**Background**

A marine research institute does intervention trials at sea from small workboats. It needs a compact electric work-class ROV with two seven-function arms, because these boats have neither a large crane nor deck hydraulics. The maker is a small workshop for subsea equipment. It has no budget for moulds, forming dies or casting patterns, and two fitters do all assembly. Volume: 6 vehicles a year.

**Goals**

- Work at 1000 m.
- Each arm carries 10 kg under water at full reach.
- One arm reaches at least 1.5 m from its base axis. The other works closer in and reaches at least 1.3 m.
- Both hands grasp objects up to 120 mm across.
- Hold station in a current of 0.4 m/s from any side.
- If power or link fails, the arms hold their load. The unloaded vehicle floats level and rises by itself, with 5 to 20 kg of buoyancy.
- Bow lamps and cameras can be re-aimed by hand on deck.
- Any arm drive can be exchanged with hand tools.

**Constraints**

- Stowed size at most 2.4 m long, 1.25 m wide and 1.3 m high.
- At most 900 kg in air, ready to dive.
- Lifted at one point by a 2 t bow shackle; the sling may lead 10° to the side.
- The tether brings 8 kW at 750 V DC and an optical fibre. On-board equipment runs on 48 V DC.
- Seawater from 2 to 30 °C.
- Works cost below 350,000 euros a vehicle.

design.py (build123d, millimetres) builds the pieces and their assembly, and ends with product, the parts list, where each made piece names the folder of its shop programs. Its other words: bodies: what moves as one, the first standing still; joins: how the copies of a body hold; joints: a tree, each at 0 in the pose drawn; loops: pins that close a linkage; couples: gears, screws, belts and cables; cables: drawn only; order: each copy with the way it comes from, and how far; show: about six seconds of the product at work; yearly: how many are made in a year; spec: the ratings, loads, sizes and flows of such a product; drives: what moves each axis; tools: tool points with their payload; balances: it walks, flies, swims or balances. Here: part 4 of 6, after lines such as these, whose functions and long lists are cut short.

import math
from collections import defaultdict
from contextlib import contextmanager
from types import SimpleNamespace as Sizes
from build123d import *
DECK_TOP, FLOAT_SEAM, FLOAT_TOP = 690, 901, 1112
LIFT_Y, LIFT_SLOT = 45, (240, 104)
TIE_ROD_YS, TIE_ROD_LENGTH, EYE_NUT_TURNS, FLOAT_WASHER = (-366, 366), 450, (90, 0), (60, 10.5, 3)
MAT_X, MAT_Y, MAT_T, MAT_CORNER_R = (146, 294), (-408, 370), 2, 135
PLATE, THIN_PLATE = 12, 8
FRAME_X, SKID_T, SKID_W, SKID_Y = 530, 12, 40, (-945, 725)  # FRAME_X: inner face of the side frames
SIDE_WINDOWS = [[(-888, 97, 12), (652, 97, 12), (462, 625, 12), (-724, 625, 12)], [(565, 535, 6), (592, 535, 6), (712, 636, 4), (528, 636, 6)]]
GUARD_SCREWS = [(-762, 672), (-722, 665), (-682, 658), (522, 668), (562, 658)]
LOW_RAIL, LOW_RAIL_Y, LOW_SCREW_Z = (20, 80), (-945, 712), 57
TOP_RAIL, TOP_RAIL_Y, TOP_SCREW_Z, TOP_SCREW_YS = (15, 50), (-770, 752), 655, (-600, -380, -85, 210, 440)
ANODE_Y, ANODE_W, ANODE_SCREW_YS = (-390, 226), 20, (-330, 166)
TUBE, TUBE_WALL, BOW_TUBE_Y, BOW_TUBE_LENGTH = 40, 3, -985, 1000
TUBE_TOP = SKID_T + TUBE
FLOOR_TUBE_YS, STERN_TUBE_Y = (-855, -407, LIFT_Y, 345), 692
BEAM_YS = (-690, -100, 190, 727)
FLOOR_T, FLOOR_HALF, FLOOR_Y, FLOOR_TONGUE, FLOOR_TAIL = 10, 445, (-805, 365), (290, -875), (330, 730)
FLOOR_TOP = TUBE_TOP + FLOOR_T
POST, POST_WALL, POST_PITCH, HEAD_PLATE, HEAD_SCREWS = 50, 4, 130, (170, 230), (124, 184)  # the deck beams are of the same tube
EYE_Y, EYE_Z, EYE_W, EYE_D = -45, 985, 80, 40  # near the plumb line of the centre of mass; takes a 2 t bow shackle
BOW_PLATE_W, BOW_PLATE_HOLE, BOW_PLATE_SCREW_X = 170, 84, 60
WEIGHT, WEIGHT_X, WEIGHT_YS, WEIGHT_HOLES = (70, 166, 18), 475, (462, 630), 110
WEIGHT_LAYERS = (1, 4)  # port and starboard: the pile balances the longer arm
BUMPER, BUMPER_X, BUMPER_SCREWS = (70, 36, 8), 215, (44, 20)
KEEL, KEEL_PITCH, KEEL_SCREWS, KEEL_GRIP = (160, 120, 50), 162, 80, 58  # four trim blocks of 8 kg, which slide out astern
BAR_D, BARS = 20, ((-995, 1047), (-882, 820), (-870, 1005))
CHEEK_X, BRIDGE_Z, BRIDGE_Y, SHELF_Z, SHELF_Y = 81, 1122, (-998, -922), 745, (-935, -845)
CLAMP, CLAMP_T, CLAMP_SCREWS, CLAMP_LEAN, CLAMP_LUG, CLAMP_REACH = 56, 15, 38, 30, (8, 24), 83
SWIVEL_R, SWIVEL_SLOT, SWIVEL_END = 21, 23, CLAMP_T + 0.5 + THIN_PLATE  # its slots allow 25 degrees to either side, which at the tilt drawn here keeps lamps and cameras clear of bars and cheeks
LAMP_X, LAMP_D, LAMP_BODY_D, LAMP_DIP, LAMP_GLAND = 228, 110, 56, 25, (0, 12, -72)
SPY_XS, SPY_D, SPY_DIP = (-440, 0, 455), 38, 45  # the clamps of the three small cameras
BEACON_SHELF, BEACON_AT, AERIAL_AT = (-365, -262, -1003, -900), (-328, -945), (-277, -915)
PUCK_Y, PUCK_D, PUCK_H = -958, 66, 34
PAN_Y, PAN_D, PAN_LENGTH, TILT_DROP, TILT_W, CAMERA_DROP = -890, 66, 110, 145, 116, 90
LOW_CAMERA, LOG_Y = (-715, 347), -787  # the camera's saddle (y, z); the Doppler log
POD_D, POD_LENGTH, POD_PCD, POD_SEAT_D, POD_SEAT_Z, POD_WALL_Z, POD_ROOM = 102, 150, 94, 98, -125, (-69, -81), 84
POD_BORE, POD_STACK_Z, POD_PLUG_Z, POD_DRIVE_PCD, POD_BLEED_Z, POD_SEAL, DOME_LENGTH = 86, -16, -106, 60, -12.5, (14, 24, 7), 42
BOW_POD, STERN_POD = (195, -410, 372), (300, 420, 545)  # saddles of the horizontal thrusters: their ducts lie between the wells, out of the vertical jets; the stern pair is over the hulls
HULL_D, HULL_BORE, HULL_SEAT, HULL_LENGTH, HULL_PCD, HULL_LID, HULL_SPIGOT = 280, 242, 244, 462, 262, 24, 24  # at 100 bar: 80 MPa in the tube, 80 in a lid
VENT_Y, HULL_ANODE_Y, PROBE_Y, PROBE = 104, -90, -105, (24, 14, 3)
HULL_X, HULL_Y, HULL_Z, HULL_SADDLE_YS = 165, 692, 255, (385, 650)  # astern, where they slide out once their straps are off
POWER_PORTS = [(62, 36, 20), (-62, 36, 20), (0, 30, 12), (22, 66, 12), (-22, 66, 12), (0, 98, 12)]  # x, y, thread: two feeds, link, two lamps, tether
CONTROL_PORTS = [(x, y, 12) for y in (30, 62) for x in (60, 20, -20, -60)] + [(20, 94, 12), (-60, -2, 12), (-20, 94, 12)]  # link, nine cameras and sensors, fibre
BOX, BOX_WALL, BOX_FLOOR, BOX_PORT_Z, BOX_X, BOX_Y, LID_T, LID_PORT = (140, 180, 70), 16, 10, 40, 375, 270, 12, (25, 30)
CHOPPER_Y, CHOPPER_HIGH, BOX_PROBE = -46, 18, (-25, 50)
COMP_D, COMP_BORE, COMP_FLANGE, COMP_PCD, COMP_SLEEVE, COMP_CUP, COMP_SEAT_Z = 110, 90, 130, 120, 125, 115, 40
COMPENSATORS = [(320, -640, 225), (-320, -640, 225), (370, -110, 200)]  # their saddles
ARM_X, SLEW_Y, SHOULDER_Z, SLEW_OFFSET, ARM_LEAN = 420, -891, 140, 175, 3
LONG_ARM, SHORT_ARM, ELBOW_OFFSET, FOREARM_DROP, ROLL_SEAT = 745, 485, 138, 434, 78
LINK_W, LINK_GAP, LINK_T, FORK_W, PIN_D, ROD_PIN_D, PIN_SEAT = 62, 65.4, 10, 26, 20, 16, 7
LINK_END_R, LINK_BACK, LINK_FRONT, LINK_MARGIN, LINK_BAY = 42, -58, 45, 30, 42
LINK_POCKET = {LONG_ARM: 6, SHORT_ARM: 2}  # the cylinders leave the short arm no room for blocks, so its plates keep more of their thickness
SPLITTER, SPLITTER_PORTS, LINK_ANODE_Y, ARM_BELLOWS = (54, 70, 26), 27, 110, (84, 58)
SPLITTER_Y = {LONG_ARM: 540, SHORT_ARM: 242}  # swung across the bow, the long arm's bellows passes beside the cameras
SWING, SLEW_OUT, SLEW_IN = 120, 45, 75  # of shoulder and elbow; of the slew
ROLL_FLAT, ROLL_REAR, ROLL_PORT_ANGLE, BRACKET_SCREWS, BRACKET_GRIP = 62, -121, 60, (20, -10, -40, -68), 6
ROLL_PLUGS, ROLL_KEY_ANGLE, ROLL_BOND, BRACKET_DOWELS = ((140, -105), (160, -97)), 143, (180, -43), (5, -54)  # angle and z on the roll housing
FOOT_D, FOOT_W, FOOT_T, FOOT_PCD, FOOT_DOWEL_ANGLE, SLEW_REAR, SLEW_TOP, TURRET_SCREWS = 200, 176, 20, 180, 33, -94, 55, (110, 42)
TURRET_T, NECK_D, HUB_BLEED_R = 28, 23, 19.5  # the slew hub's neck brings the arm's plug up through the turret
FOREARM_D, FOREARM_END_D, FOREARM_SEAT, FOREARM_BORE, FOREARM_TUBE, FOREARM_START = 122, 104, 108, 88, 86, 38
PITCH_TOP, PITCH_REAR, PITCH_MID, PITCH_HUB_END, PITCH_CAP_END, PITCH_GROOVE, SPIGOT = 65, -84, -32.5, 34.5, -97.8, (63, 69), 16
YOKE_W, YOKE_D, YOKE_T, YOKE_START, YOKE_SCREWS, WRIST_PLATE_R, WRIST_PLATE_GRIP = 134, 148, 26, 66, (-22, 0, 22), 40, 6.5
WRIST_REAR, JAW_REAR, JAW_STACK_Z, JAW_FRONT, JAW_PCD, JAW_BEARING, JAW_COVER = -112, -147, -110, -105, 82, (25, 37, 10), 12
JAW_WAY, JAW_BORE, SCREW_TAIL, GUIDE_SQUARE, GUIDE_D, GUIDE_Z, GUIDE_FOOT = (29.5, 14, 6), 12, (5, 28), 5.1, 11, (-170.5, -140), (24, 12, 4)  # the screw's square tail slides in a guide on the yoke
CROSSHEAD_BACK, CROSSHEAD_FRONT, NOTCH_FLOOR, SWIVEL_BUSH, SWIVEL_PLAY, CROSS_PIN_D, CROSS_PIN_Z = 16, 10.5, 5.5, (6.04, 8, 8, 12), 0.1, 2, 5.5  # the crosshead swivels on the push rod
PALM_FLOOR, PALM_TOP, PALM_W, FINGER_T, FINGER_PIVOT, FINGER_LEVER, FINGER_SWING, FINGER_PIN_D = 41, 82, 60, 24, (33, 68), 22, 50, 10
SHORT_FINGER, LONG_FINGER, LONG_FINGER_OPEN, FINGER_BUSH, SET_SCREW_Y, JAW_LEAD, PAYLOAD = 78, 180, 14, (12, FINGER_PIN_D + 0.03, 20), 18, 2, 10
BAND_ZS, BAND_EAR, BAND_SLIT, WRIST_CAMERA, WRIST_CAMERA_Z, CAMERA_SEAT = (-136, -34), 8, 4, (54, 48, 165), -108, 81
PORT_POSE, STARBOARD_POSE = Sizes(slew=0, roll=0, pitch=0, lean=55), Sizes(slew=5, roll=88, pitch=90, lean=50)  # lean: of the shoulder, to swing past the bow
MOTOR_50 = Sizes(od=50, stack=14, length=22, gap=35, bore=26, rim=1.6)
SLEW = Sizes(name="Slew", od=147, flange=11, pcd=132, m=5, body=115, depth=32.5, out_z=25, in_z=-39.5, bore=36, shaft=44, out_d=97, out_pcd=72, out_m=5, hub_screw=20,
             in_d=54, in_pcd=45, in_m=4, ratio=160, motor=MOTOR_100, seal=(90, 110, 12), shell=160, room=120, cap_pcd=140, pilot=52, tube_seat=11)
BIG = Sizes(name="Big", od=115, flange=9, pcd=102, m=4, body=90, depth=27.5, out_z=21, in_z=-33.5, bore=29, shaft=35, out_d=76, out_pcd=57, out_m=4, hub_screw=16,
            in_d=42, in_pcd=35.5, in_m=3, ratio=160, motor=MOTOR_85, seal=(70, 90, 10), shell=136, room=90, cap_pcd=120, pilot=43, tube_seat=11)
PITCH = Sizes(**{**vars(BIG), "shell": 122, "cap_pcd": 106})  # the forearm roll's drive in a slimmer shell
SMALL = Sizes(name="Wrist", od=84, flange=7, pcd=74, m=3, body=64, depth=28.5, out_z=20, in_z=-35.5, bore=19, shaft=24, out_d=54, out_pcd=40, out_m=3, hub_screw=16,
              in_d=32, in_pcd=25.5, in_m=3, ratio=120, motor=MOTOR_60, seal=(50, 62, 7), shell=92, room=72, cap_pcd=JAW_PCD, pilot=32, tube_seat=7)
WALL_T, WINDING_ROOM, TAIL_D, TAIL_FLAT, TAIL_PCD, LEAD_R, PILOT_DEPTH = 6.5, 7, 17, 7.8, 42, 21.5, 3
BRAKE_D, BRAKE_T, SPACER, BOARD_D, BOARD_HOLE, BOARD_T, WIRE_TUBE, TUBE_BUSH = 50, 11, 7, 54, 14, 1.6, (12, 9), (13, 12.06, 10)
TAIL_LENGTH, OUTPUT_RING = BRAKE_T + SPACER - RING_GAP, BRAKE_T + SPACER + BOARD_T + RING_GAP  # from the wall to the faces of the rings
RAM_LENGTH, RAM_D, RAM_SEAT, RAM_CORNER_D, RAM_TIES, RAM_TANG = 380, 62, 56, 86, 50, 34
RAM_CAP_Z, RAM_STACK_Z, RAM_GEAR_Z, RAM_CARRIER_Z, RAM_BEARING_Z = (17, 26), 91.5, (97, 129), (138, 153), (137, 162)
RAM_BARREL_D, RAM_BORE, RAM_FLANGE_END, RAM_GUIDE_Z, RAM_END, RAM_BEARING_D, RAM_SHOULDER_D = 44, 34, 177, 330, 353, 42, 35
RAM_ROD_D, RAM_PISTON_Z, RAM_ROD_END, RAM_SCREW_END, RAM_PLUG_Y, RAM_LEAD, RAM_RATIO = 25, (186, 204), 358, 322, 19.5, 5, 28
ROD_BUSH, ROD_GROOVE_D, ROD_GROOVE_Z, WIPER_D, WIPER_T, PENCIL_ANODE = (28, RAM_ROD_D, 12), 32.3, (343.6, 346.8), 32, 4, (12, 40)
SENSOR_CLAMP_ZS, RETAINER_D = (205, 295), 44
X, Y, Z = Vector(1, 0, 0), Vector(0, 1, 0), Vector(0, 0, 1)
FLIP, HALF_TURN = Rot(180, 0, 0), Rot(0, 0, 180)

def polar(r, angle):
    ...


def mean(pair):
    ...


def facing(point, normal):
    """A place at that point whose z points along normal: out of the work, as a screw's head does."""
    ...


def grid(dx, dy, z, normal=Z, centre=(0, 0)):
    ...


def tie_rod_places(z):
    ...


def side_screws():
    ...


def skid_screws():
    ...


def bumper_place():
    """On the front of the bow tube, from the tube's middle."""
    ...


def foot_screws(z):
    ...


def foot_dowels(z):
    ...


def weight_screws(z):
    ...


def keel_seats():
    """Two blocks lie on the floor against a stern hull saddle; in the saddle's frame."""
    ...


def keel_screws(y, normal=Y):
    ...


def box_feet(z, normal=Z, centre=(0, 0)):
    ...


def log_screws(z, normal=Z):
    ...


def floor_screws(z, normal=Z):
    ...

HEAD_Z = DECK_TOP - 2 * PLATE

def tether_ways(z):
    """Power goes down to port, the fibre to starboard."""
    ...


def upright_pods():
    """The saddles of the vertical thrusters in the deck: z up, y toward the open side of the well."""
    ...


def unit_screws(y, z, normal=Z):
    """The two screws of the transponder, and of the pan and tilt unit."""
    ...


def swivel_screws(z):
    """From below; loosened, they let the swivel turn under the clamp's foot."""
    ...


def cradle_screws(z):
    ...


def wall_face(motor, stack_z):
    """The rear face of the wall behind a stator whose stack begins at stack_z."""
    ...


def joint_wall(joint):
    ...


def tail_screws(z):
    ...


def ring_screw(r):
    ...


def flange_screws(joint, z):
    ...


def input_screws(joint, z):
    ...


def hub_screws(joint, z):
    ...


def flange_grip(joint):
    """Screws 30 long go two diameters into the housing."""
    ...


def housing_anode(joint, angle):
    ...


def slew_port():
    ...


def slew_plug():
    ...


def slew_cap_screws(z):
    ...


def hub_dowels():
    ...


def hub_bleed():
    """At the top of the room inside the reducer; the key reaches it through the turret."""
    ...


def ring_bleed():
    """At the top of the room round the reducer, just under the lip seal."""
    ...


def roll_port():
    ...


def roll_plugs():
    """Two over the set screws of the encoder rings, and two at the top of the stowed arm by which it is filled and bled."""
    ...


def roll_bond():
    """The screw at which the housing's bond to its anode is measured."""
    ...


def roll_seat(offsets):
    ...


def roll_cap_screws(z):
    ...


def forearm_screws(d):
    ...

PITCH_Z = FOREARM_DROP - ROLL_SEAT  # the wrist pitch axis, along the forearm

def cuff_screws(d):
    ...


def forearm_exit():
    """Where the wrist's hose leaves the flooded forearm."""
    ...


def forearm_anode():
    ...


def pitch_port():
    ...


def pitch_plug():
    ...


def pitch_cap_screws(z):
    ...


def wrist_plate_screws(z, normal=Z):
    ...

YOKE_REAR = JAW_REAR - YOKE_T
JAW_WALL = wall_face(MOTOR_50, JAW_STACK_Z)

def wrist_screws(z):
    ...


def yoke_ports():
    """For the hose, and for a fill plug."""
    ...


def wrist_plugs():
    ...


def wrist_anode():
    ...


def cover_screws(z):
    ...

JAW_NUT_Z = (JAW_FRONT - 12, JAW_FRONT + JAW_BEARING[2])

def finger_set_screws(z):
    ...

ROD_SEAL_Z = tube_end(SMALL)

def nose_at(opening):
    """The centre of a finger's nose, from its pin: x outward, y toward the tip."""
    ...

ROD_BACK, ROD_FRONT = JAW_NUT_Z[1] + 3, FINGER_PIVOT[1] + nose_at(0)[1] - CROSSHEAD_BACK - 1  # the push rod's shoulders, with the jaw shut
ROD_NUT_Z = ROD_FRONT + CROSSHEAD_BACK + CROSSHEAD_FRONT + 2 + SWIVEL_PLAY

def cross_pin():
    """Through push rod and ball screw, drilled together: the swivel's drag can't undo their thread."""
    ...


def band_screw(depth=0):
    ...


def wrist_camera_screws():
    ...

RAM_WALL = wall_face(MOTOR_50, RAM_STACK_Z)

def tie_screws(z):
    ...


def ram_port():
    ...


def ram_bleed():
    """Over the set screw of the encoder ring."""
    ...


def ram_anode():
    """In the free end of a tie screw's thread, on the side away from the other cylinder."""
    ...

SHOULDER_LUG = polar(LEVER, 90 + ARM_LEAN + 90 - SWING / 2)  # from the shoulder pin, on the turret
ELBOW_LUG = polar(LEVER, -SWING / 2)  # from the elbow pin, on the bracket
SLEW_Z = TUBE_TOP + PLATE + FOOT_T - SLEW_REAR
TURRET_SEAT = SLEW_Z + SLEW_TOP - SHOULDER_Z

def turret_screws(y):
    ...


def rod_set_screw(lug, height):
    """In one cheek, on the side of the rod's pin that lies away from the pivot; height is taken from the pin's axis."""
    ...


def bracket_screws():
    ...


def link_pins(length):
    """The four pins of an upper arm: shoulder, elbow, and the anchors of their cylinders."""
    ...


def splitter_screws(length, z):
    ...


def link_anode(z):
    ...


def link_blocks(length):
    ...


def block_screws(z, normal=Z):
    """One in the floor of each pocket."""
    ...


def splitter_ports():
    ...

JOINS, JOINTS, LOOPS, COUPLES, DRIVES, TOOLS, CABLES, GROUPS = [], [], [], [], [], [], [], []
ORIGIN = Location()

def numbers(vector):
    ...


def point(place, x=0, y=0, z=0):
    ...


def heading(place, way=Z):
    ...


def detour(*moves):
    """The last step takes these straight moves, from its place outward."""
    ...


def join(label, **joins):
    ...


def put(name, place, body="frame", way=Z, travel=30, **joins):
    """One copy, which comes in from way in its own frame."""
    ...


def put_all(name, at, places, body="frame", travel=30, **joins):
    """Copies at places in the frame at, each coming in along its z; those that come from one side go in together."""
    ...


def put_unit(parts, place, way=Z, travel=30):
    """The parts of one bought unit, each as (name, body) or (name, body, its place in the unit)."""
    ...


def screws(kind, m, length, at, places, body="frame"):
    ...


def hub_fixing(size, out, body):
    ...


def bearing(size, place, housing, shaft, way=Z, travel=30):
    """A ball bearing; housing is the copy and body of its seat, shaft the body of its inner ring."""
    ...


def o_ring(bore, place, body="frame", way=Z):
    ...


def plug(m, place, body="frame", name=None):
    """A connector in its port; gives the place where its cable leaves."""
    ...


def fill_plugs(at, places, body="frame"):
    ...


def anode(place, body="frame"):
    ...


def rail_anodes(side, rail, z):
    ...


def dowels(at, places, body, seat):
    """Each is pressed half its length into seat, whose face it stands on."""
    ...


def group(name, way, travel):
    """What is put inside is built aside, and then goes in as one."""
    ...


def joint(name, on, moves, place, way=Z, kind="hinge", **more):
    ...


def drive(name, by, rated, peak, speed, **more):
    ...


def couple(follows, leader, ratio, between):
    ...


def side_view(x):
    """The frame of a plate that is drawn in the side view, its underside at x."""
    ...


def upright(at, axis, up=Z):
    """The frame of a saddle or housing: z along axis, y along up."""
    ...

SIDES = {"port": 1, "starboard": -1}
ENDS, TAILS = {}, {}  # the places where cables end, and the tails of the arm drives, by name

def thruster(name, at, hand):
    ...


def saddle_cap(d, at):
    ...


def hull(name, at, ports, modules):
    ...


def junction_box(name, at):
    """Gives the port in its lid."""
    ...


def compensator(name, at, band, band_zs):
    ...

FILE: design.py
# ---- Vehicle

def bottom_frame():
    middle = SKID_T + TUBE / 2
    rails = [put("Low rail", Pos(FRAME_X - LOW_RAIL[0] / 2, 0, 0))]
    tubes = [put("Cross tube", Pos(0, y, middle), way=-X, weld=rails) for y in (*FLOOR_TUBE_YS, STERN_TUBE_Y)]
    rails.append(put("Low rail", Pos(LOW_RAIL[0] / 2 - FRAME_X, 0, 0), way=-X, weld=tubes))
    plates = [put("Arm plate", Pos(side * ARM_X, SLEW_Y, TUBE_TOP + PLATE / 2) * Rot(0, 90 - 90 * side, 0), way=side * Z, weld=[rail, tubes[0]]) for side, rail in zip(SIDES.values(), rails)]
    put("Bow tube", Pos(0, BOW_TUBE_Y, middle), way=-Y, travel=130, weld=plates)
    for side, rail in zip(SIDES.values(), rails):
        put("Weight shelf", Pos(side * WEIGHT_X, 0, TUBE_TOP), weld=[rail, tubes[-1]])
        rail_anodes(side, LOW_RAIL, LOW_SCREW_Z)
        skid = Pos(side * FRAME_X, mean(SKID_Y), 0) * Rot(0, 0, 90 - 90 * side)
        put("Skid", skid, way=-Z)
        screws("Sunk", 6, 25, skid, skid_screws())
    bumper = Pos(0, BOW_TUBE_Y, middle) * bumper_place()
    put("Bumper", bumper)
    screws("Cap", 3, 12, bumper, grid(*BUMPER_SCREWS, BUMPER[2]))
    put("Bow plate", Pos(0, 0, TUBE_TOP))
    put_all("Cap screw M8x12", ORIGIN, [facing((side * BOW_PLATE_SCREW_X, BOW_TUBE_Y, TUBE_TOP - TUBE_WALL), -Z) for side in (-1, 1)], travel=TUBE + 12)
    for side, plate in zip(SIDES.values(), plates):
        dowels(Pos(side * ARM_X, SLEW_Y, 0), foot_dowels(TUBE_TOP + PLATE), "frame", plate)


def floor_and_bay():
    hull_saddles = [[upright((side * HULL_X, y, HULL_Z), Y) for y in HULL_SADDLE_YS] for side in SIDES.values()]
    comp_saddles = [upright(at, Y) for at in COMPENSATORS]
    camera_saddle = upright((0, *LOW_CAMERA), -Y)
    with group("floor", Z, 60):
        floor = put("Floor", Pos(0, 0, TUBE_TOP))
        for name, places in (("Hull saddle", hull_saddles[0] + hull_saddles[1]), ("Bow compensator saddle", comp_saddles[:2]), ("Side compensator saddle", comp_saddles[2:]), ("Camera saddle", [camera_saddle])):
            for place in places:
                put(name, place, way=Y, weld=floor)
        posts = [put("Lift post", Pos(0, LIFT_Y + side * POST_PITCH / 2, (FLOOR_TOP + HEAD_Z) / 2) * Rot(0, -90, 0), way=X, weld=floor) for side in (-1, 1)]
        head = put("Head plate", Pos(0, LIFT_Y, HEAD_Z), weld=posts)
        eye = put("Lifting eye", upright((0, EYE_Y, HEAD_Z + PLATE), Y), way=Y, weld=head)
        put("Tether fin", side_view(0), way=Y, weld=[head, eye])
        put_all("Tether grommet", Pos(0, LIFT_Y, HEAD_Z), tether_ways(PLATE), press=head)
    put_all("Cap screw M8x12", ORIGIN, floor_screws(TUBE_TOP - TUBE_WALL, -Z), travel=TUBE + 12)
    for bow_saddle, _ in hull_saddles:
        for seat, place in zip(keel_seats(), keel_screws(-PLATE, -Y)[::-1]):
            anode(bow_saddle * seat * place)
    loads = (["Power switch unit"], ["Fibre multiplexer", "Vehicle computer", "Interface board"])
    for name, side, saddles, ports, modules in zip(("power hull", "control hull"), SIDES.values(), hull_saddles, (POWER_PORTS, CONTROL_PORTS), loads):
        with group(name, Z, 280):
            hull(name, upright((side * HULL_X, HULL_Y, HULL_Z), -Y), ports, modules)
        for saddle in saddles:
            saddle_cap(HULL_D, saddle)
    for name, side in SIDES.items():
        at = Pos(side * BOX_X, BOX_Y, FLOOR_TOP)
        with group(f"{name} box", Z, 60):
            lid = junction_box(f"{name} box", at)
            if side > 0:
                put("Bellows", lid)
                put("Fill cock", lid * Pos(0, 0, 204), travel=14)
            else:
                ENDS[f"{name} lid"] = plug(12, lid)
        screws("Cap", 6, 20, at, box_feet(-FLOOR_T, -Z))
    for k, saddle in enumerate(comp_saddles):
        with group(f"compensator {k + 1}", Z, 70):
            compensator(f"compensator {k + 1}", saddle * Pos(0, 0, -COMP_SEAT_Z), *(("Yellow band", [-70]) if k < 2 else ("Brass band", [-40, -95])))
        saddle_cap(POD_SEAT_D, saddle)
    put("Doppler log", Pos(0, LOG_Y, FLOOR_TOP))
    screws("Cap", 6, 20, ORIGIN, log_screws(TUBE_TOP, -Z))
    put("Low camera", camera_saddle, way=Y, travel=60)
    saddle_cap(POD_SEAT_D, camera_saddle)
    ENDS["low camera"] = camera_saddle * Pos(0, 0, -50) * FLIP


def top_frame():
    level = DECK_TOP - PLATE / 2
    deck = put("Deck", Pos(0, 0, level))
    rails = [put("Top rail", Pos(side * (FRAME_X - TOP_RAIL[0] / 2), 0, 0), way=-Z, weld=deck) for side in SIDES.values()]
    for y in BEAM_YS:
        put("Deck beam", Pos(0, y, DECK_TOP - PLATE - POST / 2), way=-Z, travel=60, weld=[deck, *rails])
    for name, side in SIDES.items():
        rail_anodes(side, TOP_RAIL, TOP_SCREW_Z)
        for end, (x, y, z), aft in (("bow", BOW_POD, 1), ("stern", STERN_POD, -1)):
            at, axis = (side * x, y, z), Vector(side, aft, 0).normalized()
            hanger = put("Thruster hanger" if end == "bow" else "Stern hanger", upright(at, side * axis, -Z), way=Y, weld=deck)
            if end == "bow":
                put("Hanger rib", upright(Vector(side * x, y, DECK_TOP - PLATE) - axis * PLATE / 2, axis.cross(Z), -Z), way=Y, weld=[deck, hanger])
            with group(f"{name} {end} thruster", -Z, 110):
                thruster(f"{name} {end} thruster", upright(at, axis) * Pos(0, 0, -POD_SEAT_Z), side * aft)
            saddle_cap(POD_SEAT_D, upright(at, axis, -Z))
    for k, pod in enumerate(upright_pods()):
        saddle, name = Pos(0, 0, level) * pod, f"{'starboard' if k < 2 else 'port'} {'stern' if k % 2 else 'bow'} lifter"
        with group(name, Z, 120):
            thruster(name, saddle * Pos(0, 0, -POD_SEAT_Z), 1 if k in (0, 3) else -1)
        detour(20 * heading(saddle, Y), 120 * Z)
        saddle_cap(POD_SEAT_D, saddle)


def side_frames():
    for side in SIDES.values():
        outside = side * (FRAME_X + PLATE)
        with group(f"side frame {'port' if side > 0 else 'starboard'}", side * X, 40):
            put("Side frame", side_view(min(outside, side * FRAME_X)))
            under = Pos(outside - side * PLATE / 2, 0, SIDE_WINDOWS[0][2][1])
            put("Anode", under, way=-Z)
            screws("Cap", 5, 25, under, [facing((0, y, -PLATE), -Z) for y in ANODE_SCREW_YS])
        screws("Button", 8, 25, ORIGIN, [facing((outside, y, z), side * X) for y, z in side_screws()])


def guard_rail(side):
    outside = side * (FRAME_X + PLATE + THIN_PLATE)
    put("Guard rail", side_view(min(outside, outside - side * THIN_PLATE)), way=side * Z)
    screws("Button", 8, 16, ORIGIN, [facing((outside, y, z), side * X) for y, z in GUARD_SCREWS])


def buoyancy():
    with group("float", Z, 380):
        lower = put("Lower float", ORIGIN)
        upper = put("Upper float", ORIGIN, glue=lower)
        for side in SIDES.values():
            put("Mat", Pos(0, 0, FLOAT_TOP + MAT_T / 2) * Rot(0, 90 - 90 * side, 0) * Pos(0, 0, -MAT_T / 2), way=side * Z, glue=upper)
    put_all("Tie rod", ORIGIN, tie_rod_places(FLOAT_TOP + 14), travel=TIE_ROD_LENGTH)
    put_all("Float washer", ORIGIN, tie_rod_places(FLOAT_TOP))
    put_all("Eye nut", ORIGIN, [place * Rot(0, 0, turn) for place, turn in zip(tie_rod_places(FLOAT_TOP + FLOAT_WASHER[2]), EYE_NUT_TURNS)])


def trim():
    """Last of all, in the pool: every weight comes off the finished vehicle with two screws."""
    for side, layers in zip(SIDES.values(), WEIGHT_LAYERS):
        for seat in (upright((side * HULL_X, HULL_SADDLE_YS[1], HULL_Z), Y) * seat for seat in keel_seats()):
            put("Keel weight", seat, way=Y, travel=KEEL[1])
            screws("Cap", 6, KEEL_GRIP + PLATE, seat, keel_screws(KEEL_GRIP))
        shelf, pile = Pos(side * WEIGHT_X, 0, TUBE_TOP + THIN_PLATE), (layers - 1) * WEIGHT[2]
        for layer in range(layers):
            put_all("Trim weight", shelf, [Pos(0, y, layer * WEIGHT[2]) for y in WEIGHT_YS])
        screws("Cap", 6, pile + 16, shelf, weight_screws(pile + 9))
        detour((pile + 30) * Z, 450 * Y)


def bar_clamp(name, x):
    """A clamp on the upper bar; gives the frame of its lug's hole."""
    at = Pos(x, *BARS[0]) * Rot(CLAMP_LEAN, 0, 0)
    with group(f"{name} clamp", heading(at, -Z), 30):
        foot = put("Clamp foot", at)
        with group(f"{name} swivel", heading(at, -Z), 30):
            swivel = put("Clamp swivel", at)
            put("Clamp lug", at * side_view(0), way=-Y, weld=swivel)
        screws("Cap", 5, 16, at, swivel_screws(-SWIVEL_END))
    cap = put("Clamp cap", at)
    screws("Cap", 5, 30, at, grid(CLAMP_SCREWS, CLAMP_SCREWS, CLAMP_T + 0.5))
    return Pos(point(at, z=-CLAMP_REACH)), (foot, cap)

def bow_guard():
    across = Rot(0, 90, 0)
    bars = [put("Bow bar", Pos(0, *BARS[0]) * across)]
    cheeks = [put("Bow cheek", side_view(x), way=math.copysign(1, x) * Z, travel=FRAME_X, weld=bars) for x in (CHEEK_X, -CHEEK_X - THIN_PLATE)]
    put_all("Bow bar", ORIGIN, [Pos(0, *at) * across for at in BARS[1:]], travel=650, weld=cheeks)
    put("Bridge", Pos(0, 0, BRIDGE_Z), weld=cheeks)
    put("Camera shelf", Pos(0, 0, SHELF_Z - THIN_PLATE), way=-Z, weld=cheeks)
    shelf_z = BARS[0][1] + BAR_D / 2
    put("Beacon shelf", Pos(0, 0, shelf_z), weld=bars[0])
    put_unit([("Beacon base", "frame"), ("Beacon dome", "frame", Pos(0, 0, 20))], Pos(*BEACON_AT, shelf_z + THIN_PLATE))
    put("Aerial", Pos(*AERIAL_AT, shelf_z + THIN_PLATE))
    screws("Cap", 6, 16, ORIGIN, [facing((*at, shelf_z), -Z) for at in (BEACON_AT, AERIAL_AT)])
    put("Transponder", Pos(0, PUCK_Y, BRIDGE_Z + THIN_PLATE))
    screws("Cap", 6, 16, ORIGIN, unit_screws(PUCK_Y, BRIDGE_Z, -Z))
    for name, x, d, dip in [(f"lamp {k + 1}", side * LAMP_X + CLAMP_LUG[0] / 2 + LAMP_BODY_D / 2 + 2, LAMP_BODY_D, LAMP_DIP) for k, side in enumerate(SIDES.values())] + [(f"camera {k + 1}", x, SPY_D, SPY_DIP) for k, x in enumerate(SPY_XS)]:
        lug, halves = bar_clamp(name, x)
        join(bars[0], clamp=halves)
        at = lug * Pos(-CLAMP_LUG[0] / 2 - d / 2 - 2, 0, 0) * Rot(90 + dip, 0, 0)
        if d == SPY_D:
            put_unit([("Small camera", "frame"), ("Small camera cap", "frame")], at, travel=80)
            put("Red plug", at * Pos(0, 0, -66) * FLIP, travel=9)
            ENDS[name] = at * Pos(0, 0, -90) * FLIP
        else:
            put_unit([("Lamp body", "frame"), ("Lamp shade", "frame"), ("Lamp glass", "frame", Pos(0, 0, 54))], at, travel=100)
            ENDS[name] = at * Pos(*LAMP_GLAND) * FLIP
        screws("Cap", 6, 16, lug, [facing((CLAMP_LUG[0] / 2, 0, 0), X)])


def pan_and_tilt():
    pan = Pos(0, PAN_Y, SHELF_Z - THIN_PLATE)
    tilt = pan * Pos(0, 0, -TILT_DROP)
    with group("pan and tilt camera", -Y, 400):
        base, head, cradle = put_unit([("Pan base", "frame"), ("Pan head", "camera head"), ("Tilt cradle", "camera cradle", Pos(0, 0, -TILT_DROP))], pan)
        camera = tilt * upright((0, 0, -CAMERA_DROP), -Y)
        put("Zoom camera", camera, "camera cradle", travel=120)
        screws("Cap", 6, 16, tilt, cradle_screws(-CAMERA_DROP - 51), "camera cradle")
    screws("Cap", 6, 16, ORIGIN, unit_screws(PAN_Y, SHELF_Z))
    joint("camera pan", "frame", "camera head", pan * Pos(0, 0, 15 - PAN_LENGTH), range=[-90, 90])
    joint("camera tilt", "camera head", "camera cradle", tilt, X, range=[-45, 45])
    drive("camera pan", [base, head], 10, 14, 30, brake=True)
    drive("camera tilt", [head, cradle], 10, 14, 30, brake=True)
    ENDS["zoom camera"] = camera * Pos(0, 0, -85) * FLIP


# ---- Arms

def motor_seat(motor, at, stack_z, housing, fixed, turning, travel):
    """The stator and the tail bearing go into their housing; gives the stator and the bearing's inner ring."""
    stator = put(f"Stator {motor.od}x{motor.stack}", at * Pos(0, 0, stack_z), fixed, Z, travel, glue=housing)
    return stator, bearing(6803, at * Pos(0, 0, wall_face(motor, stack_z)), (housing, fixed), turning, -Z, 65)


def encoder_ring(name, at, way, r, body):
    """Its set screw bears on the shaft at the radius r."""
    put(name, at, body, way, 50)
    put("Set screw M3x6", at * ring_screw(r + 6), body, Z, 8)


def drive_tail(name, motor, wall, fixed, turning, turned=ORIGIN, brake="Brake"):
    """Brake, encoder ring and servo board behind the wall; all come off again with a key."""
    put_unit([(f"{brake} body", fixed), (f"{brake} disc", turning, turned)], wall, -Z, 60)
    encoder_ring("Motor encoder ring", wall * turned * Pos(0, 0, -TAIL_LENGTH), -Z, TAIL_FLAT, turning)
    put_all("Spacer M3x7", wall, tail_screws(-BRAKE_T), fixed, 50)
    put("Servo board", wall * Pos(0, 0, -BRAKE_T - SPACER) * FLIP, fixed, Z, 45)
    screws("Cap", 3, 25, wall, tail_screws(-BRAKE_T - SPACER - BOARD_T), fixed)
    TAILS[name] = Sizes(wall=wall, body=fixed, motor=motor)


def rotary_joint(name, size, kind, hub, at, out, fixed, moving, key_angle=90):
    """A strain wave joint, from its housing to its output hub; at is the frame of the housing, out that of the hub. Gives the motor, the hub and the housing."""
    turning, wall, motor = f"{name} rotor", joint_wall(size), size.motor
    housing = put(f"{kind} housing", at, fixed)
    stator, journal = motor_seat(motor, at, size.in_z - 3, housing, fixed, turning, 85)
    with group(f"{name} gear set", heading(at), 110):
        case, output, wave = put_unit([(f"{size.name} reducer case", fixed), (f"{size.name} reducer output", moving, at.inverse() * out), (f"{size.name} reducer input", turning)], at)
        shaft = put(f"{size.name} rotor shaft", at, turning, -Z)
        put("Wire tube bush", at * Pos(0, 0, wall - TAIL_LENGTH + 0.5), turning, -Z, 12, press=shaft)
        screws("Cap", size.in_m, 2 * size.in_m + 2, at, input_screws(size, size.in_z - size.in_m - 1), turning)
        rotor = put(f"Rotor {motor.od}x{motor.stack}", at * Pos(0, 0, size.in_z - 3), turning, -Z, 50, glue=shaft)
    join(journal, press=shaft)
    with group(f"{name} seal ring", heading(at), 20):
        seal_ring = put(f"{kind} seal ring", at, fixed)
        put("Shaft seal {}x{}x{}".format(*size.seal), at * Pos(0, 0, size.out_z + 1.5 + size.seal[2]) * FLIP, fixed, -Z, 15, press=seal_ring)
        o_ring(size.od + 1, at * Pos(0, 0, size.flange + 4.15), fixed, -Z)
    screws("Sealing", size.m, 30, at, flange_screws(size, flange_grip(size)), fixed)
    with group(f"{name} hub", heading(at), 140):
        hub = put(hub, out, moving)
        if size is SMALL:
            put("O-ring 8x2", out * Pos(0, 0, ROD_SEAL_Z + 1.4), moving, -Z, 12)
        put(f"{size.name} wire tube", out, moving, -Z, 12, glue=hub)
    drive_tail(name, motor, at * Pos(0, 0, wall), fixed, turning)
    encoder_ring("Output encoder ring", at * Pos(0, 0, wall - OUTPUT_RING) * Rot(0, 0, key_angle - 90) * FLIP, Z, WIRE_TUBE[0] / 2, moving)
    joint(turning, fixed, turning, at * Pos(0, 0, wall))
    couple(turning, name, -size.ratio, [wave, output])
    return [stator, rotor], hub, housing


def cylinder(name, rear, tip, across, link, lever):
    """An electric cylinder from its rear pin on link to the pin at tip on lever."""
    at = Plane(rear, across, tip - rear).location
    out = (tip - rear).length - RAM_LENGTH
    rod_at, along = at * Pos(0, 0, out), heading(at)
    barrel, rod, spindle, turning = (f"{name} {part}" for part in ("barrel", "rod", "spindle", "rotor"))
    housing = put("Cylinder housing", at, barrel)
    stator, journal = motor_seat(MOTOR_50, at, RAM_STACK_Z, housing, barrel, turning, 70)
    with group(f"{name} shaft", along, 95):
        shaft = put("Cylinder shaft", at * HALF_TURN, turning)
        rotor = put("Rotor 50x14", at * Pos(0, 0, RAM_STACK_Z), turning, -Z, 50, glue=shaft)
    case, output, sun = put_unit([("Gearbox case", barrel), ("Gearbox output", spindle), ("Gearbox input", turning)], at, Z, 45)
    join(case, glue=housing)
    join(shaft, press=journal, glue=sun)
    drive_tail(name, MOTOR_50, at * Pos(0, 0, RAM_WALL), barrel, turning, HALF_TURN, "Cylinder brake")
    screws("Sealing", 3, 4, at, [ram_bleed()], barrel)
    with group(f"{name} screw", along, 25):
        screw, nut = put_unit([("Ball screw", spindle), ("Ball nut", rod, Pos(0, 0, out))], at)
        put("Bearing retainer", at * Pos(0, 0, RAM_BEARING_Z[1]), barrel, -Z, 50)
        outer, inner = put_unit([("Thrust bearing outer ring", barrel), ("Thrust bearing inner ring", spindle)], at * Pos(0, 0, RAM_BEARING_Z[0]), -Z, 50)
        put("Lock nut M12x1", at * Pos(0, 0, RAM_BEARING_Z[0] - 6), spindle, -Z)
        put("Bearing carrier", at, barrel, -Z, 50, press=outer)
        o_ring(RAM_SEAT, at * Pos(0, 0, RAM_CARRIER_Z[0] - 3.5), barrel, -Z)
        piston = put("Cylinder rod", rod_at, rod, Z, 145)
        put("Piston magnet", rod_at * Pos(0, 0, RAM_PISTON_Z[1]), rod, Z, 160, glue=piston)
        put("O-ring 53x2", at * Pos(0, 0, RAM_CARRIER_Z[1] + 3.5), barrel, Z, 12)
    join(screw, press=output)
    with group(f"{name} barrel", along, 215):
        tube = put("Cylinder barrel", at, barrel)
        put("Rod bush", at * Pos(0, 0, RAM_GUIDE_Z), barrel, -Z, 195, press=tube)
        put("Rod seal", at * Pos(0, 0, mean(ROD_GROOVE_Z)), barrel, Z, 12)
        put("Rod wiper", at * Pos(0, 0, RAM_END - WIPER_T), barrel, Z, 10, press=tube)
        flank = at * Rot(0, 0, -90)  # the sensor lies toward a link plate, where it passes the turret
        sensor = put("Stroke sensor", flank, barrel, Y, 15)
        for z in SENSOR_CLAMP_ZS:
            put("Sensor clamp", flank * Pos(0, 0, z), barrel, Z, RAM_END - z + 10, clamp=[tube, sensor])
    put("Rod eye", rod_at * Pos(0, 0, RAM_LENGTH), rod, Z, 20)  # tightened on its shoulder with 80 N m, the rod in a split clamp; the rod is then turned to bring the eye in line
    with group(f"{name} cap", -along, 10):
        cap = put("Cylinder cap", at, barrel)
        o_ring(RAM_SEAT, at * Pos(0, 0, RAM_CAP_Z[1] + 3.5), barrel)
        put_all("Bush 20x23x16.5", at, [facing((side * RAM_D / 2, 0, 0), side * X) for side in (-1, 1)], barrel, 18, press=cap)
        ENDS.update({name: plug(12, at * ram_port(), barrel), barrel: at})
    screws("Cap", 6, 150, at, tie_screws(RAM_CAP_Z[0]), barrel)
    put("Pencil anode", at * ram_anode(), barrel, Z, 10)
    joint(barrel, link, barrel, at, X)
    joint(rod, barrel, rod, at * Pos(0, 0, RAM_GUIDE_Z), kind="slide")
    joint(spindle, barrel, spindle, at * Pos(0, 0, mean(RAM_BEARING_Z)))
    joint(turning, barrel, turning, at * Pos(0, 0, RAM_WALL))
    LOOPS.append({"between": [rod, lever], "at": numbers(tip), "axis": numbers(across)})
    couple(spindle, rod, -360 / RAM_LEAD, [screw, nut])
    couple(turning, spindle, RAM_RATIO, [sun, output])
    return [stator, rotor]


def fork_bushes(at, body, fork):
    put_all("Bush 20x23x16.5", at, [facing((0, 0, side * LINK_W / 2), side * Z) for side in (-1, 1)], body, 18, press=fork)


def rod_pin(at, lug, body, fork):
    put("Rod pin", at * Pos(*lug, -30), body, Z, 65, press=fork)
    put("Set screw M4x8", at * rod_set_screw(lug, ROD_PIN_D / 2 + 8), body, Z, 16)


def wrist_and_hand(arm, at, finger, opening, bright):
    """Roll joint, jaw drive and fingers; at is the frame of the wrist."""
    wrist, hand, rod, swivel, nut = (f"{arm} {part}" for part in ("wrist", "hand", "push rod", "crosshead", "jaw nut"))
    roll, jaw, shift = f"{arm} wrist roll", f"{arm} jaw", nose_at(opening)[1] - nose_at(0)[1]
    motor, palm, _ = rotary_joint(roll, SMALL, f"{bright}wrist".capitalize(), "Palm", at, at, wrist, hand, 180)
    hub_fixing(SMALL, at, hand)
    slid = at * Pos(0, 0, shift)
    with group(f"{jaw} drive", heading(at, -Z), 210):
        housing = put(f"{bright}jaw housing".capitalize(), at, wrist)
        stator, journal = motor_seat(MOTOR_50, at, JAW_STACK_Z, housing, wrist, nut, 30)
        with group(f"{jaw} shaft", heading(at), 70):
            shaft = put("Jaw shaft", at, nut)
            rotor = put("Rotor 50x14", at * Pos(0, 0, JAW_STACK_Z), nut, -Z, 50, glue=shaft)
            ball_nut, screw = put_unit([("Jaw ball nut", nut, Pos(0, 0, JAW_NUT_Z[0])), ("Jaw ball screw", rod, Pos(0, 0, shift))], at, Z, 80)
        with group(f"{jaw} cover", heading(at), 45):
            cover = put("Jaw bearing cover", at, wrist)
            front = bearing(3805, at * Pos(0, 0, JAW_FRONT), (cover, wrist), nut, -Z, 12)
        join(shaft, press=[journal, front], glue=ball_nut)
        screws("Sunk", 3, 20, at, cover_screws(JAW_FRONT + JAW_COVER), wrist)
        drive_tail(jaw, MOTOR_50, at * Pos(0, 0, JAW_WALL), wrist, nut)
        o_ring(SMALL.room, at * Pos(0, 0, mean((WRIST_REAR, JAW_FRONT))), wrist)
        push_rod = put("Push rod", slid, rod, Z, 10)
        put("Cross pin", slid * cross_pin() * Pos(0, 0, -8), rod, Z, 10, press=push_rod)
    notches = slid * Pos(0, 0, ROD_FRONT + 1 + CROSSHEAD_BACK)
    with group(swivel, heading(at), 45):
        crosshead = put("Crosshead", notches, swivel)
        put_all("Bush 6x8x8", notches, [Pos(0, 0, CROSSHEAD_FRONT), Pos(0, 0, -CROSSHEAD_BACK) * FLIP], swivel, 10, press=crosshead)
    put("Flange nut M6", slid * Pos(0, 0, ROD_NUT_Z), rod, Z, 15)
    put("Lock nut M6", slid * Pos(0, 0, ROD_NUT_Z + 6), rod, Z, 15)
    for side, label in ((1, "first"), (-1, "second")):
        body, pin = f"{arm} {label} finger", at * Rot(0, 0, 90 - 90 * side) * Plane((FINGER_PIVOT[0], 0, FINGER_PIVOT[1]), X, -Y).location
        with group(body, heading(pin, X), 40):
            digit = put(finger, pin * Rot(0, 0, -opening), body)
            put("Finger bush", pin * Pos(0, 0, -FINGER_BUSH[2] / 2), body, Z, FINGER_T, press=digit)
        put("Finger pin", pin * Pos(0, 0, -PALM_W / 2), hand, Z, 62, press=palm)
        joint(body, hand, body, pin)
        LOOPS.append({"between": [swivel, body], "type": "slot", "at": numbers(point(pin, *nose_at(opening))), "axis": numbers(heading(pin)), "along": numbers(heading(pin, X))})
    screws("Set", 4, 8, at, finger_set_screws(FINGER_PIVOT[1] + FINGER_PIN_D / 2 + 8), hand)
    if bright:
        for z, seat in zip(BAND_ZS[::-1], ("Bright wrist housing-1", "Bright jaw housing-1")):
            band = at * Pos(0, 0, z) * Rot(0, 0, -90)
            put("Camera band", band, wrist, -Z, z - JAW_REAR + 30, clamp=seat)
            screws("Cap", 4, 20, band, [band_screw()], wrist)
    with group(f"{arm} yoke", heading(at, -Z), 35):
        yoke = put("Yoke", at, wrist)
        put("Screw guide", at, wrist, Z, 35, glue=yoke)
        o_ring(SMALL.room, at * Pos(0, 0, JAW_REAR + 3.5), wrist)
        ENDS[wrist] = plug(12, at * yoke_ports()[0], wrist)
    screws("Cap", 5, 60, at, wrist_screws(YOKE_REAR + 10), wrist)
    fill_plugs(at, wrist_plugs() + yoke_ports()[1:], wrist)
    anode(at * wrist_anode(), wrist)
    stroke = nose_at(FINGER_SWING)[1] - nose_at(0)[1]
    joint(roll, wrist, hand, at * Pos(0, 0, 10))
    joint(jaw, wrist, rod, at * Pos(0, 0, GUIDE_Z[1] - 4), kind="slide", range=[round(-shift, 2), round(stroke - shift, 2)])
    joint(swivel, hand, swivel, notches, kind="slide")
    LOOPS.append({"between": [rod, swivel], "at": numbers(notches.position), "axis": numbers(heading(at))})
    joint(nut, wrist, nut, at * Pos(0, 0, JAW_FRONT))
    couple(nut, jaw, -360 / JAW_LEAD, [ball_nut, screw])
    drive(roll, motor, 24, 54, 94, brake=True)
    # The jaw finds its zero by shutting. It closes on a load with its peak force, which the brake then holds: 170 N on each long finger's pad, enough for 13 kg at a friction of 0.4
    # That takes 0.77 of the brake's 1.2 N m. Nut and screw both stand still in the wrist while the hand rolls; the swivel then drags with 1.2 N m
    drive(jaw, [stator, rotor], 1180, 2700, 20, brake=True)
    TOOLS.append({"on": palm, "at": numbers(point(at, z=FINGER_PIVOT[1] + (LONG_FINGER if bright else SHORT_FINGER) - 20)), "payload_kg": PAYLOAD})


def forearm(arm, at, roll, pitch, hand):
    """From the roll housing, whose frame is at, to the fingers."""
    elbow, fore, wrist = (f"{arm} {part}" for part in ("elbow", "forearm", "wrist"))
    out = at * Rot(0, 0, roll)
    motor, _, housing = rotary_joint(f"{arm} forearm roll", BIG, "Roll", "Roll hub", at, out, elbow, fore, ROLL_KEY_ANGLE)
    hub_fixing(BIG, out, fore)
    ENDS[f"{arm} roll hub"] = plug(12, out * Pos(0, 0, FOREARM_START + SPIGOT), fore)
    ENDS[f"{arm} roll"] = plug(12, at * roll_port(), elbow)
    fill_plugs(at, roll_plugs(), elbow)
    anode(at * housing_anode(BIG, 270), elbow)
    screws("Button", 6, 8, at, roll_bond(), elbow)
    dowels(at, roll_seat(BRACKET_DOWELS), elbow, housing)
    with group(f"{arm} roll cap", heading(at, -Z), 10):
        put("Roll cap", at * Pos(0, 0, ROLL_REAR), elbow)
        o_ring(BIG.room, at * Pos(0, 0, ROLL_REAR + 3.5), elbow)
    screws("Cap", 4, 16, at, roll_cap_screws(ROLL_REAR - 7), elbow)
    tube = put("Forearm", out, fore, Z, 45)
    put("Grommet", out * forearm_exit(), fore, Z, 12, press=tube)
    anode(out * forearm_anode(), fore)
    screws("Sunk", 5, 16, out, forearm_screws(FOREARM_D), fore)
    joint(f"{arm} forearm roll", elbow, fore, at * Pos(0, 0, 10), range=[-135 - roll, 135 - roll], after={f"{arm} shoulder": 45, f"{arm} elbow": 90})
    drive(f"{arm} forearm roll", motor, 67, 145, 75, brake=True)

    knuckle = out * Plane((0, 0, PITCH_Z), -Z, Y).location * Pos(0, 0, -PITCH_MID)
    bent = knuckle * Rot(0, 0, pitch)
    tip = bent * Plane((YOKE_REAR - YOKE_START, 0, PITCH_MID), Z, -X).location
    with group(f"{arm} pitch joint", heading(out), 45):
        motor = rotary_joint(f"{arm} wrist pitch", PITCH, "Pitch", "Pitch hub", knuckle, bent, fore, wrist)[0]
        with group(f"{arm} pitch cap", heading(knuckle, -Z), 10):
            put("Pitch cap", knuckle * Pos(0, 0, PITCH_REAR), fore)
            o_ring(PITCH.room, knuckle * Pos(0, 0, PITCH_REAR + 3.5), fore)
        screws("Sunk", 4, 25, knuckle, pitch_cap_screws(PITCH_CAP_END), fore)
        ENDS[f"{arm} pitch"] = plug(12, knuckle * pitch_port(), fore)
        fill_plugs(knuckle, [pitch_plug()], fore)
    screws("Sunk", 5, 16, out, cuff_screws(FOREARM_END_D), fore)
    driven, idle = bent * Pos(0, 0, PITCH_HUB_END), bent * Pos(0, 0, PITCH_HUB_END - YOKE_W)
    with group(f"{arm} driven plate", heading(driven), 30):
        put("Driven wrist plate", driven, wrist)
        put(f"O-ring {mean(PITCH_GROOVE) - 2:g}x2", driven * Pos(0, 0, 0.75), wrist, -Z, 5)
    screws("Sealing", 4, 25, driven, hub_screws(PITCH, WRIST_PLATE_GRIP), wrist)
    with group(f"{arm} wrist", heading(tip), 40):
        wrist_and_hand(arm, tip, *hand)
    screws("Button", 8, 20, driven, wrist_plate_screws(THIN_PLATE), wrist)
    with group(f"{arm} idle plate", heading(idle, -Z), 15):
        plate = put("Idle wrist plate", idle * Pos(0, 0, -THIN_PLATE), wrist)
        put("Bush 20x23x9.5", idle, wrist, Z, 12, press=plate)
    screws("Button", 8, 20, idle, wrist_plate_screws(-THIN_PLATE, -Z), wrist)
    if hand[-1]:
        lens = tip * Rot(0, 0, -90)
        put("Wrist camera", lens, wrist, Y)
        screws("Cap", 5, 16, lens, wrist_camera_screws(), wrist)
        ENDS["wrist camera"] = lens * Pos(0, CAMERA_SEAT + WRIST_CAMERA[1] / 2, WRIST_CAMERA_Z - WRIST_CAMERA[2] / 2 - 16) * FLIP
    joint(f"{arm} wrist pitch", fore, wrist, knuckle * Pos(0, 0, 10), range=[-90 - pitch, 90 - pitch], after={f"{arm} shoulder": 45, f"{arm} elbow": 90})
    drive(f"{arm} wrist pitch", motor, 67, 145, 75, brake=True)
    ENDS.update({f"{arm} roll housing": at, fore: out, f"{arm} knuckle": knuckle, f"{arm} hand": tip})


def arm_base(arm, other, side, pose):
    """To swing right across the bow, an arm unfolds and the other one ducks under it."""
    slew, unfolded = pose.slew, {f"{arm} shoulder": pose.lean, f"{arm} elbow": SWING, f"{other} shoulder": 100, f"{other} elbow": SWING, "starboard wrist pitch": -STARBOARD_POSE.pitch}
    at = Pos(side * ARM_X, SLEW_Y, SLEW_Z)
    out, turret, foot = at * Rot(0, 0, 90 + slew), f"{arm} turret", at * Pos(0, 0, SLEW_REAR - FOOT_T)
    with group(f"{arm} slew joint", Z, 40):
        motor, hub, _ = rotary_joint(f"{arm} slew", SLEW, "Slew", "Slew hub", at, out, "frame", turret)
        hub_fixing(SLEW, out, turret)
        ENDS[f"{arm} slew hub"] = plug(12, out * Pos(0, 0, SLEW_TOP + TURRET_T), turret)
        screws("Sealing", 4, 6, out, [hub_bleed()], turret)
        screws("Sealing", 4, 6, at, [ring_bleed()])
        dowels(out, hub_dowels(), turret, hub)
        fill_plugs(at, [slew_plug()])
        anode(at * housing_anode(SLEW, 90))
        with group(f"{arm} foot", -Z, 10):
            put("Slew foot", foot)
            o_ring(SLEW.room, foot * Pos(0, 0, FOOT_T + 3.5))
        screws("Sunk", 6, 30, foot, slew_cap_screws(0))
    screws("Cap", 8, 30, foot, foot_screws(FOOT_T))
    ENDS[f"{arm} slew"] = plug(12, at * slew_port())
    detour(35 * Y, 200 * Z)
    joint(f"{arm} slew", "frame", turret, at * Pos(0, 0, 10), range=sorted([SLEW_OUT * side - slew, -SLEW_IN * side - slew]), after=unfolded)
    drive(f"{arm} slew", motor, 137, 200, 38, brake=True)


# A cylinder gives 12 kN (0.42 N m, 28 to 1, lead 5, 81 %) on a lever that runs from 35 to 70 and back: 415 N m at the ends of the swing.
# Its servo board knows the lever from the stroke sensor, and limits the current to one torque over the whole swing. The shoulder's peak keeps the
# ball screw at 14 of its 24 kN and the slew bearing under its 580 N m; the elbow's keeps the roll bearing under its 258.
# The brake, 0.5 N m in oil, holds 17.6 kN without any help from the gearing's friction (610 N m at the shortest lever), and slips at 22 kN, before screw, bearing or pins yield.
SHOULDER_DRIVE, ELBOW_DRIVE = (415, 480, 10), (220, 255, 10)


def manipulator(arm, side, length, pose, hand):
    turret, link, elbow = (f"{arm} {part}" for part in ("turret", "upper arm", "elbow"))
    shoulder = Pos(side * ARM_X, SLEW_Y, 0) * Rot(0, 0, pose.slew) * Plane((0, -SLEW_OFFSET, SHOULDER_Z), -Y, -X).location
    upper = shoulder * Rot(0, 0, ARM_LEAN)
    top, across, pins, size = upper * Pos(0, length, 0), heading(shoulder), link_pins(length), "Long" if length == LONG_ARM else "Short"
    joint(f"{arm} shoulder", turret, link, shoulder, -Z, range=[0, SWING])  # the controller opens the elbow on the way: from 70 on, a folded forearm would meet the bow
    joint(f"{arm} elbow", link, elbow, top, range=[0, SWING], after={f"{arm} shoulder": 45})
    with group(f"{arm} arm", Z, 70):
        put(f"{size} left link plate", upper * Pos(0, 0, -LINK_GAP / 2), link)
        for name, at in zip(2 * ["Pivot pin"] + 2 * ["Anchor pin"], pins):
            put(name, upper * Pos(*at, 0), link, Z, 10)
        screws("Button", 8, 20, upper, [facing((*at, -LINK_GAP / 2 - LINK_T), -Z) for at in pins], link)
        blocks, floor = link_blocks(length), LINK_GAP / 2 + LINK_T - LINK_POCKET[length]
        put_all("Link block", upper, blocks, link, 10)
        screws("Button", 8, 20, upper, [block * place for block in blocks for place in block_screws(-floor, -Z)], link)
        with group(f"{arm} turret", across, 80):
            fork = put("Turret", shoulder, turret)
            fork_bushes(shoulder, turret, fork)
            rear, tip = point(upper, *pins[2]), point(shoulder, *SHOULDER_LUG)
            with group(f"{arm} shoulder cylinder", (rear - tip).normalized(), 50):
                motor = cylinder(f"{arm} shoulder", rear, tip, across, link, turret)
            rod_pin(shoulder, SHOULDER_LUG, turret, fork)
            drive(f"{arm} shoulder", motor, *SHOULDER_DRIVE, brake=True)
        with group(f"{arm} forearm", across, 100):
            forearm(arm, top * Plane((ELBOW_OFFSET, -ROLL_SEAT, 0), -X, -Y).location, pose.roll, pose.pitch, hand)
            fork = put("Elbow bracket", top, elbow, -X)
            screws("Cap", 8, 16, top, bracket_screws(), elbow)
            fork_bushes(top, elbow, fork)
            rear, tip = point(upper, *pins[3]), point(top, *ELBOW_LUG)
            with group(f"{arm} elbow cylinder", heading(top, -X), 80):
                motor = cylinder(f"{arm} elbow", rear, tip, across, link, elbow)
            rod_pin(top, ELBOW_LUG, elbow, fork)
            drive(f"{arm} elbow", motor, *ELBOW_DRIVE, brake=True)
        outside = upper * Pos(0, 0, LINK_GAP / 2 + LINK_T)
        put(f"{size} right link plate", upper * Pos(0, 0, LINK_GAP / 2), link, Z, 10)
        screws("Button", 8, 20, outside, [Pos(*at, 0) for at in pins], link)
        screws("Button", 8, 20, upper, [block * place for block in blocks for place in block_screws(floor)], link)
        anode(outside * link_anode(0), link)
        splitter = outside * Pos(LINK_BACK + 9, SPLITTER_Y[length], 0)
        put("Hose splitter", splitter, link)
        ENDS[f"{arm} splitter"] = [plug(12, splitter * place, link) for place in splitter_ports()]
        screws("Cap", 5, 16, outside, splitter_screws(length, 8), link)
        put("Arm bellows", splitter * Pos(0, 0, SPLITTER[2]), link, Z, 14)
    for turret_screw in turret_screws(TURRET_SEAT + TURRET_T - 10):
        screws("Cap", 8, 30, shoulder, [turret_screw], turret)
        detour(45 * Z, 200 * side * X)
    ENDS.update({turret: shoulder, link: upper})


bottom_frame()
floor_and_bay()
arm_base("port", "starboard", 1, PORT_POSE)
arm_base("starboard", "port", -1, STARBOARD_POSE)
with group("top frame", Z, 420):
    top_frame()
for head_screw in grid(*HEAD_SCREWS, HEAD_Z, -Z, (0, LIFT_Y)):
    screws("Cap", 8, 20, ORIGIN, [head_screw])
    detour(-80 * Z, math.copysign(FRAME_X, head_screw.position.X) * X)
manipulator("port", 1, LONG_ARM, PORT_POSE, ("Short finger", 0, ""))
manipulator("starboard", -1, SHORT_ARM, STARBOARD_POSE, ("Long finger", LONG_FINGER_OPEN, "bright "))
side_frames()
buoyancy()
guard_rail(-1)
guard_rail(1)
with group("bow guard", Z, 450):
    bow_guard()
screws("Button", 8, 25, ORIGIN, [facing((side * (FRAME_X + PLATE + THIN_PLATE), y, z), side * X) for side in SIDES.values() for y, z in BARS])
pan_and_tilt()
trim()


# ======== Cables and oil-filled hoses

CORE, HOSE_LEAD, BRANCH_LEAD = 7, 5, 3  # one silicone core of 16 mm2; two cores of 2.5 mm2 and a data pair; two of 0.75 mm2 and a data pair
WRAP_PITCH, HOSE_WRAP, LEG_WRAP = 18, ((480, -120, 88), (480, -265, 88)), ((521, -868, 266), (521, -825, 407))
ORANGE, GREEN = "#e8741c rubber", "#5aa832 rubber"  # the sheaths of 750 V leads and of earth wires


def lead(place, body="frame", out=1):
    """A cable's end that leaves along z of place (out = -1: that arrives there)."""
    return [(body, place.position, out * heading(place))]


def arrive(place, body="frame"):
    return lead(place, body, -1)


def via(*points, at=ORIGIN, body="frame", side=1):
    """Points (x, y, z) or (x, y, z, direction) in the frame at."""
    return [(body, point(at, side * x, y, z), heading(at, *way) if way else None) for x, y, z, *way in points]


def coil(centre, r, start, turns, drift, plane=Plane.XZ):
    """Spare length, coiled about centre from the angle start; each turn lies drift beside the last."""
    quarters = range(int(4 * abs(turns)) + 1)
    return [("frame", Vector(centre) + plane.from_local_coords((*polar(r, start + math.copysign(90 * k, turns)), drift * k / 4)), None) for k in quarters]


def cable(d, *stretches, finish="black rubber"):
    stops = [stop for stretch in stretches for stop in stretch]
    through = []
    for k, (body, at, way) in enumerate(stops):
        way = way or sum(((b[1] - a[1]).normalized() for a, b in zip(stops[max(k - 1, 0):k + 1], stops[max(k - 1, 0) + 1:k + 2])), Vector())
        through.append([body, numbers(at), numbers(way.normalized())])
    CABLES.append({"d": d, "finish": finish, "through": through})


def spiral_wrap(start, end, d):
    """Guards a straight stretch of a hose of diameter d against chafing."""
    run = Vector(end) - Vector(start)
    cable(3, coil(start, d / 2 + 1.6, 0, round(run.length / WRAP_PITCH), WRAP_PITCH, Plane((0, 0, 0), X, run)), finish="black plastic")


def inner_end(place, m):
    """The inner end of the connector whose cable leaves at place."""
    return place * Pos(0, 0, -4 * m) * FLIP


def cores(place):
    """Where the two cores of a feed leave their connector, side by side."""
    return [Pos(side * (CORE / 2 + 0.3), 0, 0) * place for side in (-1, 1)]


def box_cables(name, side):
    ports = ENDS[f"{name} box"]
    outer, lifter, pusher, oil = ports[3::-1] if side > 0 else ports[:4]
    stern_lifter, stern_pusher = ports[:3:-1] if side > 0 else ports[4:]
    feed = ENDS[f"{name} box feed"]
    run = lambda *points: via(*points, side=side)
    spare = coil((478, -300, 150), 62, -90, -3, -13, Plane.YZ) if side > 0 else []
    cable(12, lead(outer), run((440, 90, 104), (478, 0, 95), *HOSE_WRAP), spare, run((460, -480, 84), (462, -670, 84), (428, -745, 90)), arrive(ENDS[f"{name} slew"]))
    cable(10, lead(lifter), run((392, 85, 130), (440, 45, 300), (480, -40, 550), (492, -300, 606), (496, -420, 630), (492, -470, 685)), arrive(ENDS[f"{name} bow lifter"]))
    cable(10, lead(pusher), run((354, 88, 135), (322, 55, 380), (268, -80, 535), (226, -320, 545)), arrive(ENDS[f"{name} bow thruster"]))
    cable(10, lead(stern_lifter), run((430, 450, 130), (490, 430, 330), (502, 420, 580), (498, 450, 650), (490, 508, 690)), arrive(ENDS[f"{name} stern lifter"]))
    cable(10, lead(stern_pusher), run((338, 452, 135), (328, 470, 305), (245, 385, 440), (232, 318, 570), (272, 360, 660)), arrive(ENDS[f"{name} stern thruster"]))
    to_hull = via((272, 165, 430), (240, 80, 350)) if side > 0 else via((-170, 130, 460), (0, 45, 430), (88, 70, 340))
    cable(18, lead(feed), run((378, 500, 170), (368, 460, 300), (300, 330, 410)), to_hull, arrive(ENDS["power hull"][0 if side > 0 else 1]))
    cable(8, lead(oil), run((320, 90, 125), (292, 40, 210), (282, -120, 235), (285, -330, 215), (312, -450, 200)), arrive(ENDS[f"compensator {1 if side > 0 else 2}"]))
    cable(HOSE_LEAD, via((22.5, CHOPPER_Y, CHOPPER_HIGH, Z), (22.5, -28, 42), (22.5, -10, 26, -Z), at=ENDS[f"{name} box floor"]))
    cable(2, via((BOX_PROBE[0] + 9, BOX_PROBE[1], PROBE[2], Z), (-14, 24, 36), (-13.5, 10, 26, -Z), at=ENDS[f"{name} box floor"]))
    if side < 0:
        cable(4, lead(inner_end(ENDS["starboard lid"], 12)), via((22.5, 10, 25, -Z), at=ENDS[f"{name} box floor"]))
    for start, d in [(inner_end(port_end, 12), HOSE_LEAD) for port_end in ports] + [(core, CORE) for core in cores(inner_end(feed, 20))]:
        across = (start.position - ENDS[f"{name} box floor"].position)
        x = across.X * (1 if d == CORE else 0.8)
        cable(d, lead(start), via((across.X, 0.75 * across.Y, across.Z + 3), (x, 0.4 * across.Y, 45), (x, math.copysign(10, across.Y), 26), at=ENDS[f"{name} box floor"]))


def thruster_wires(name):
    pod = ENDS[name + " pod"]
    cable(5, lead(inner_end(ENDS[name], 12)), via((0, 22, POD_PLUG_Z - 6), (0, 4, POD_PLUG_Z - 8), (0, -4, POD_WALL_Z[1] - 20), at=pod))
    cable(4, via((0, -21, POD_WALL_Z[1] - 14), (0, -31, POD_WALL_Z[1] - 11), (0, -35, POD_WALL_Z[1]), (0, -35, POD_WALL_Z[0] + 1.5), at=pod))
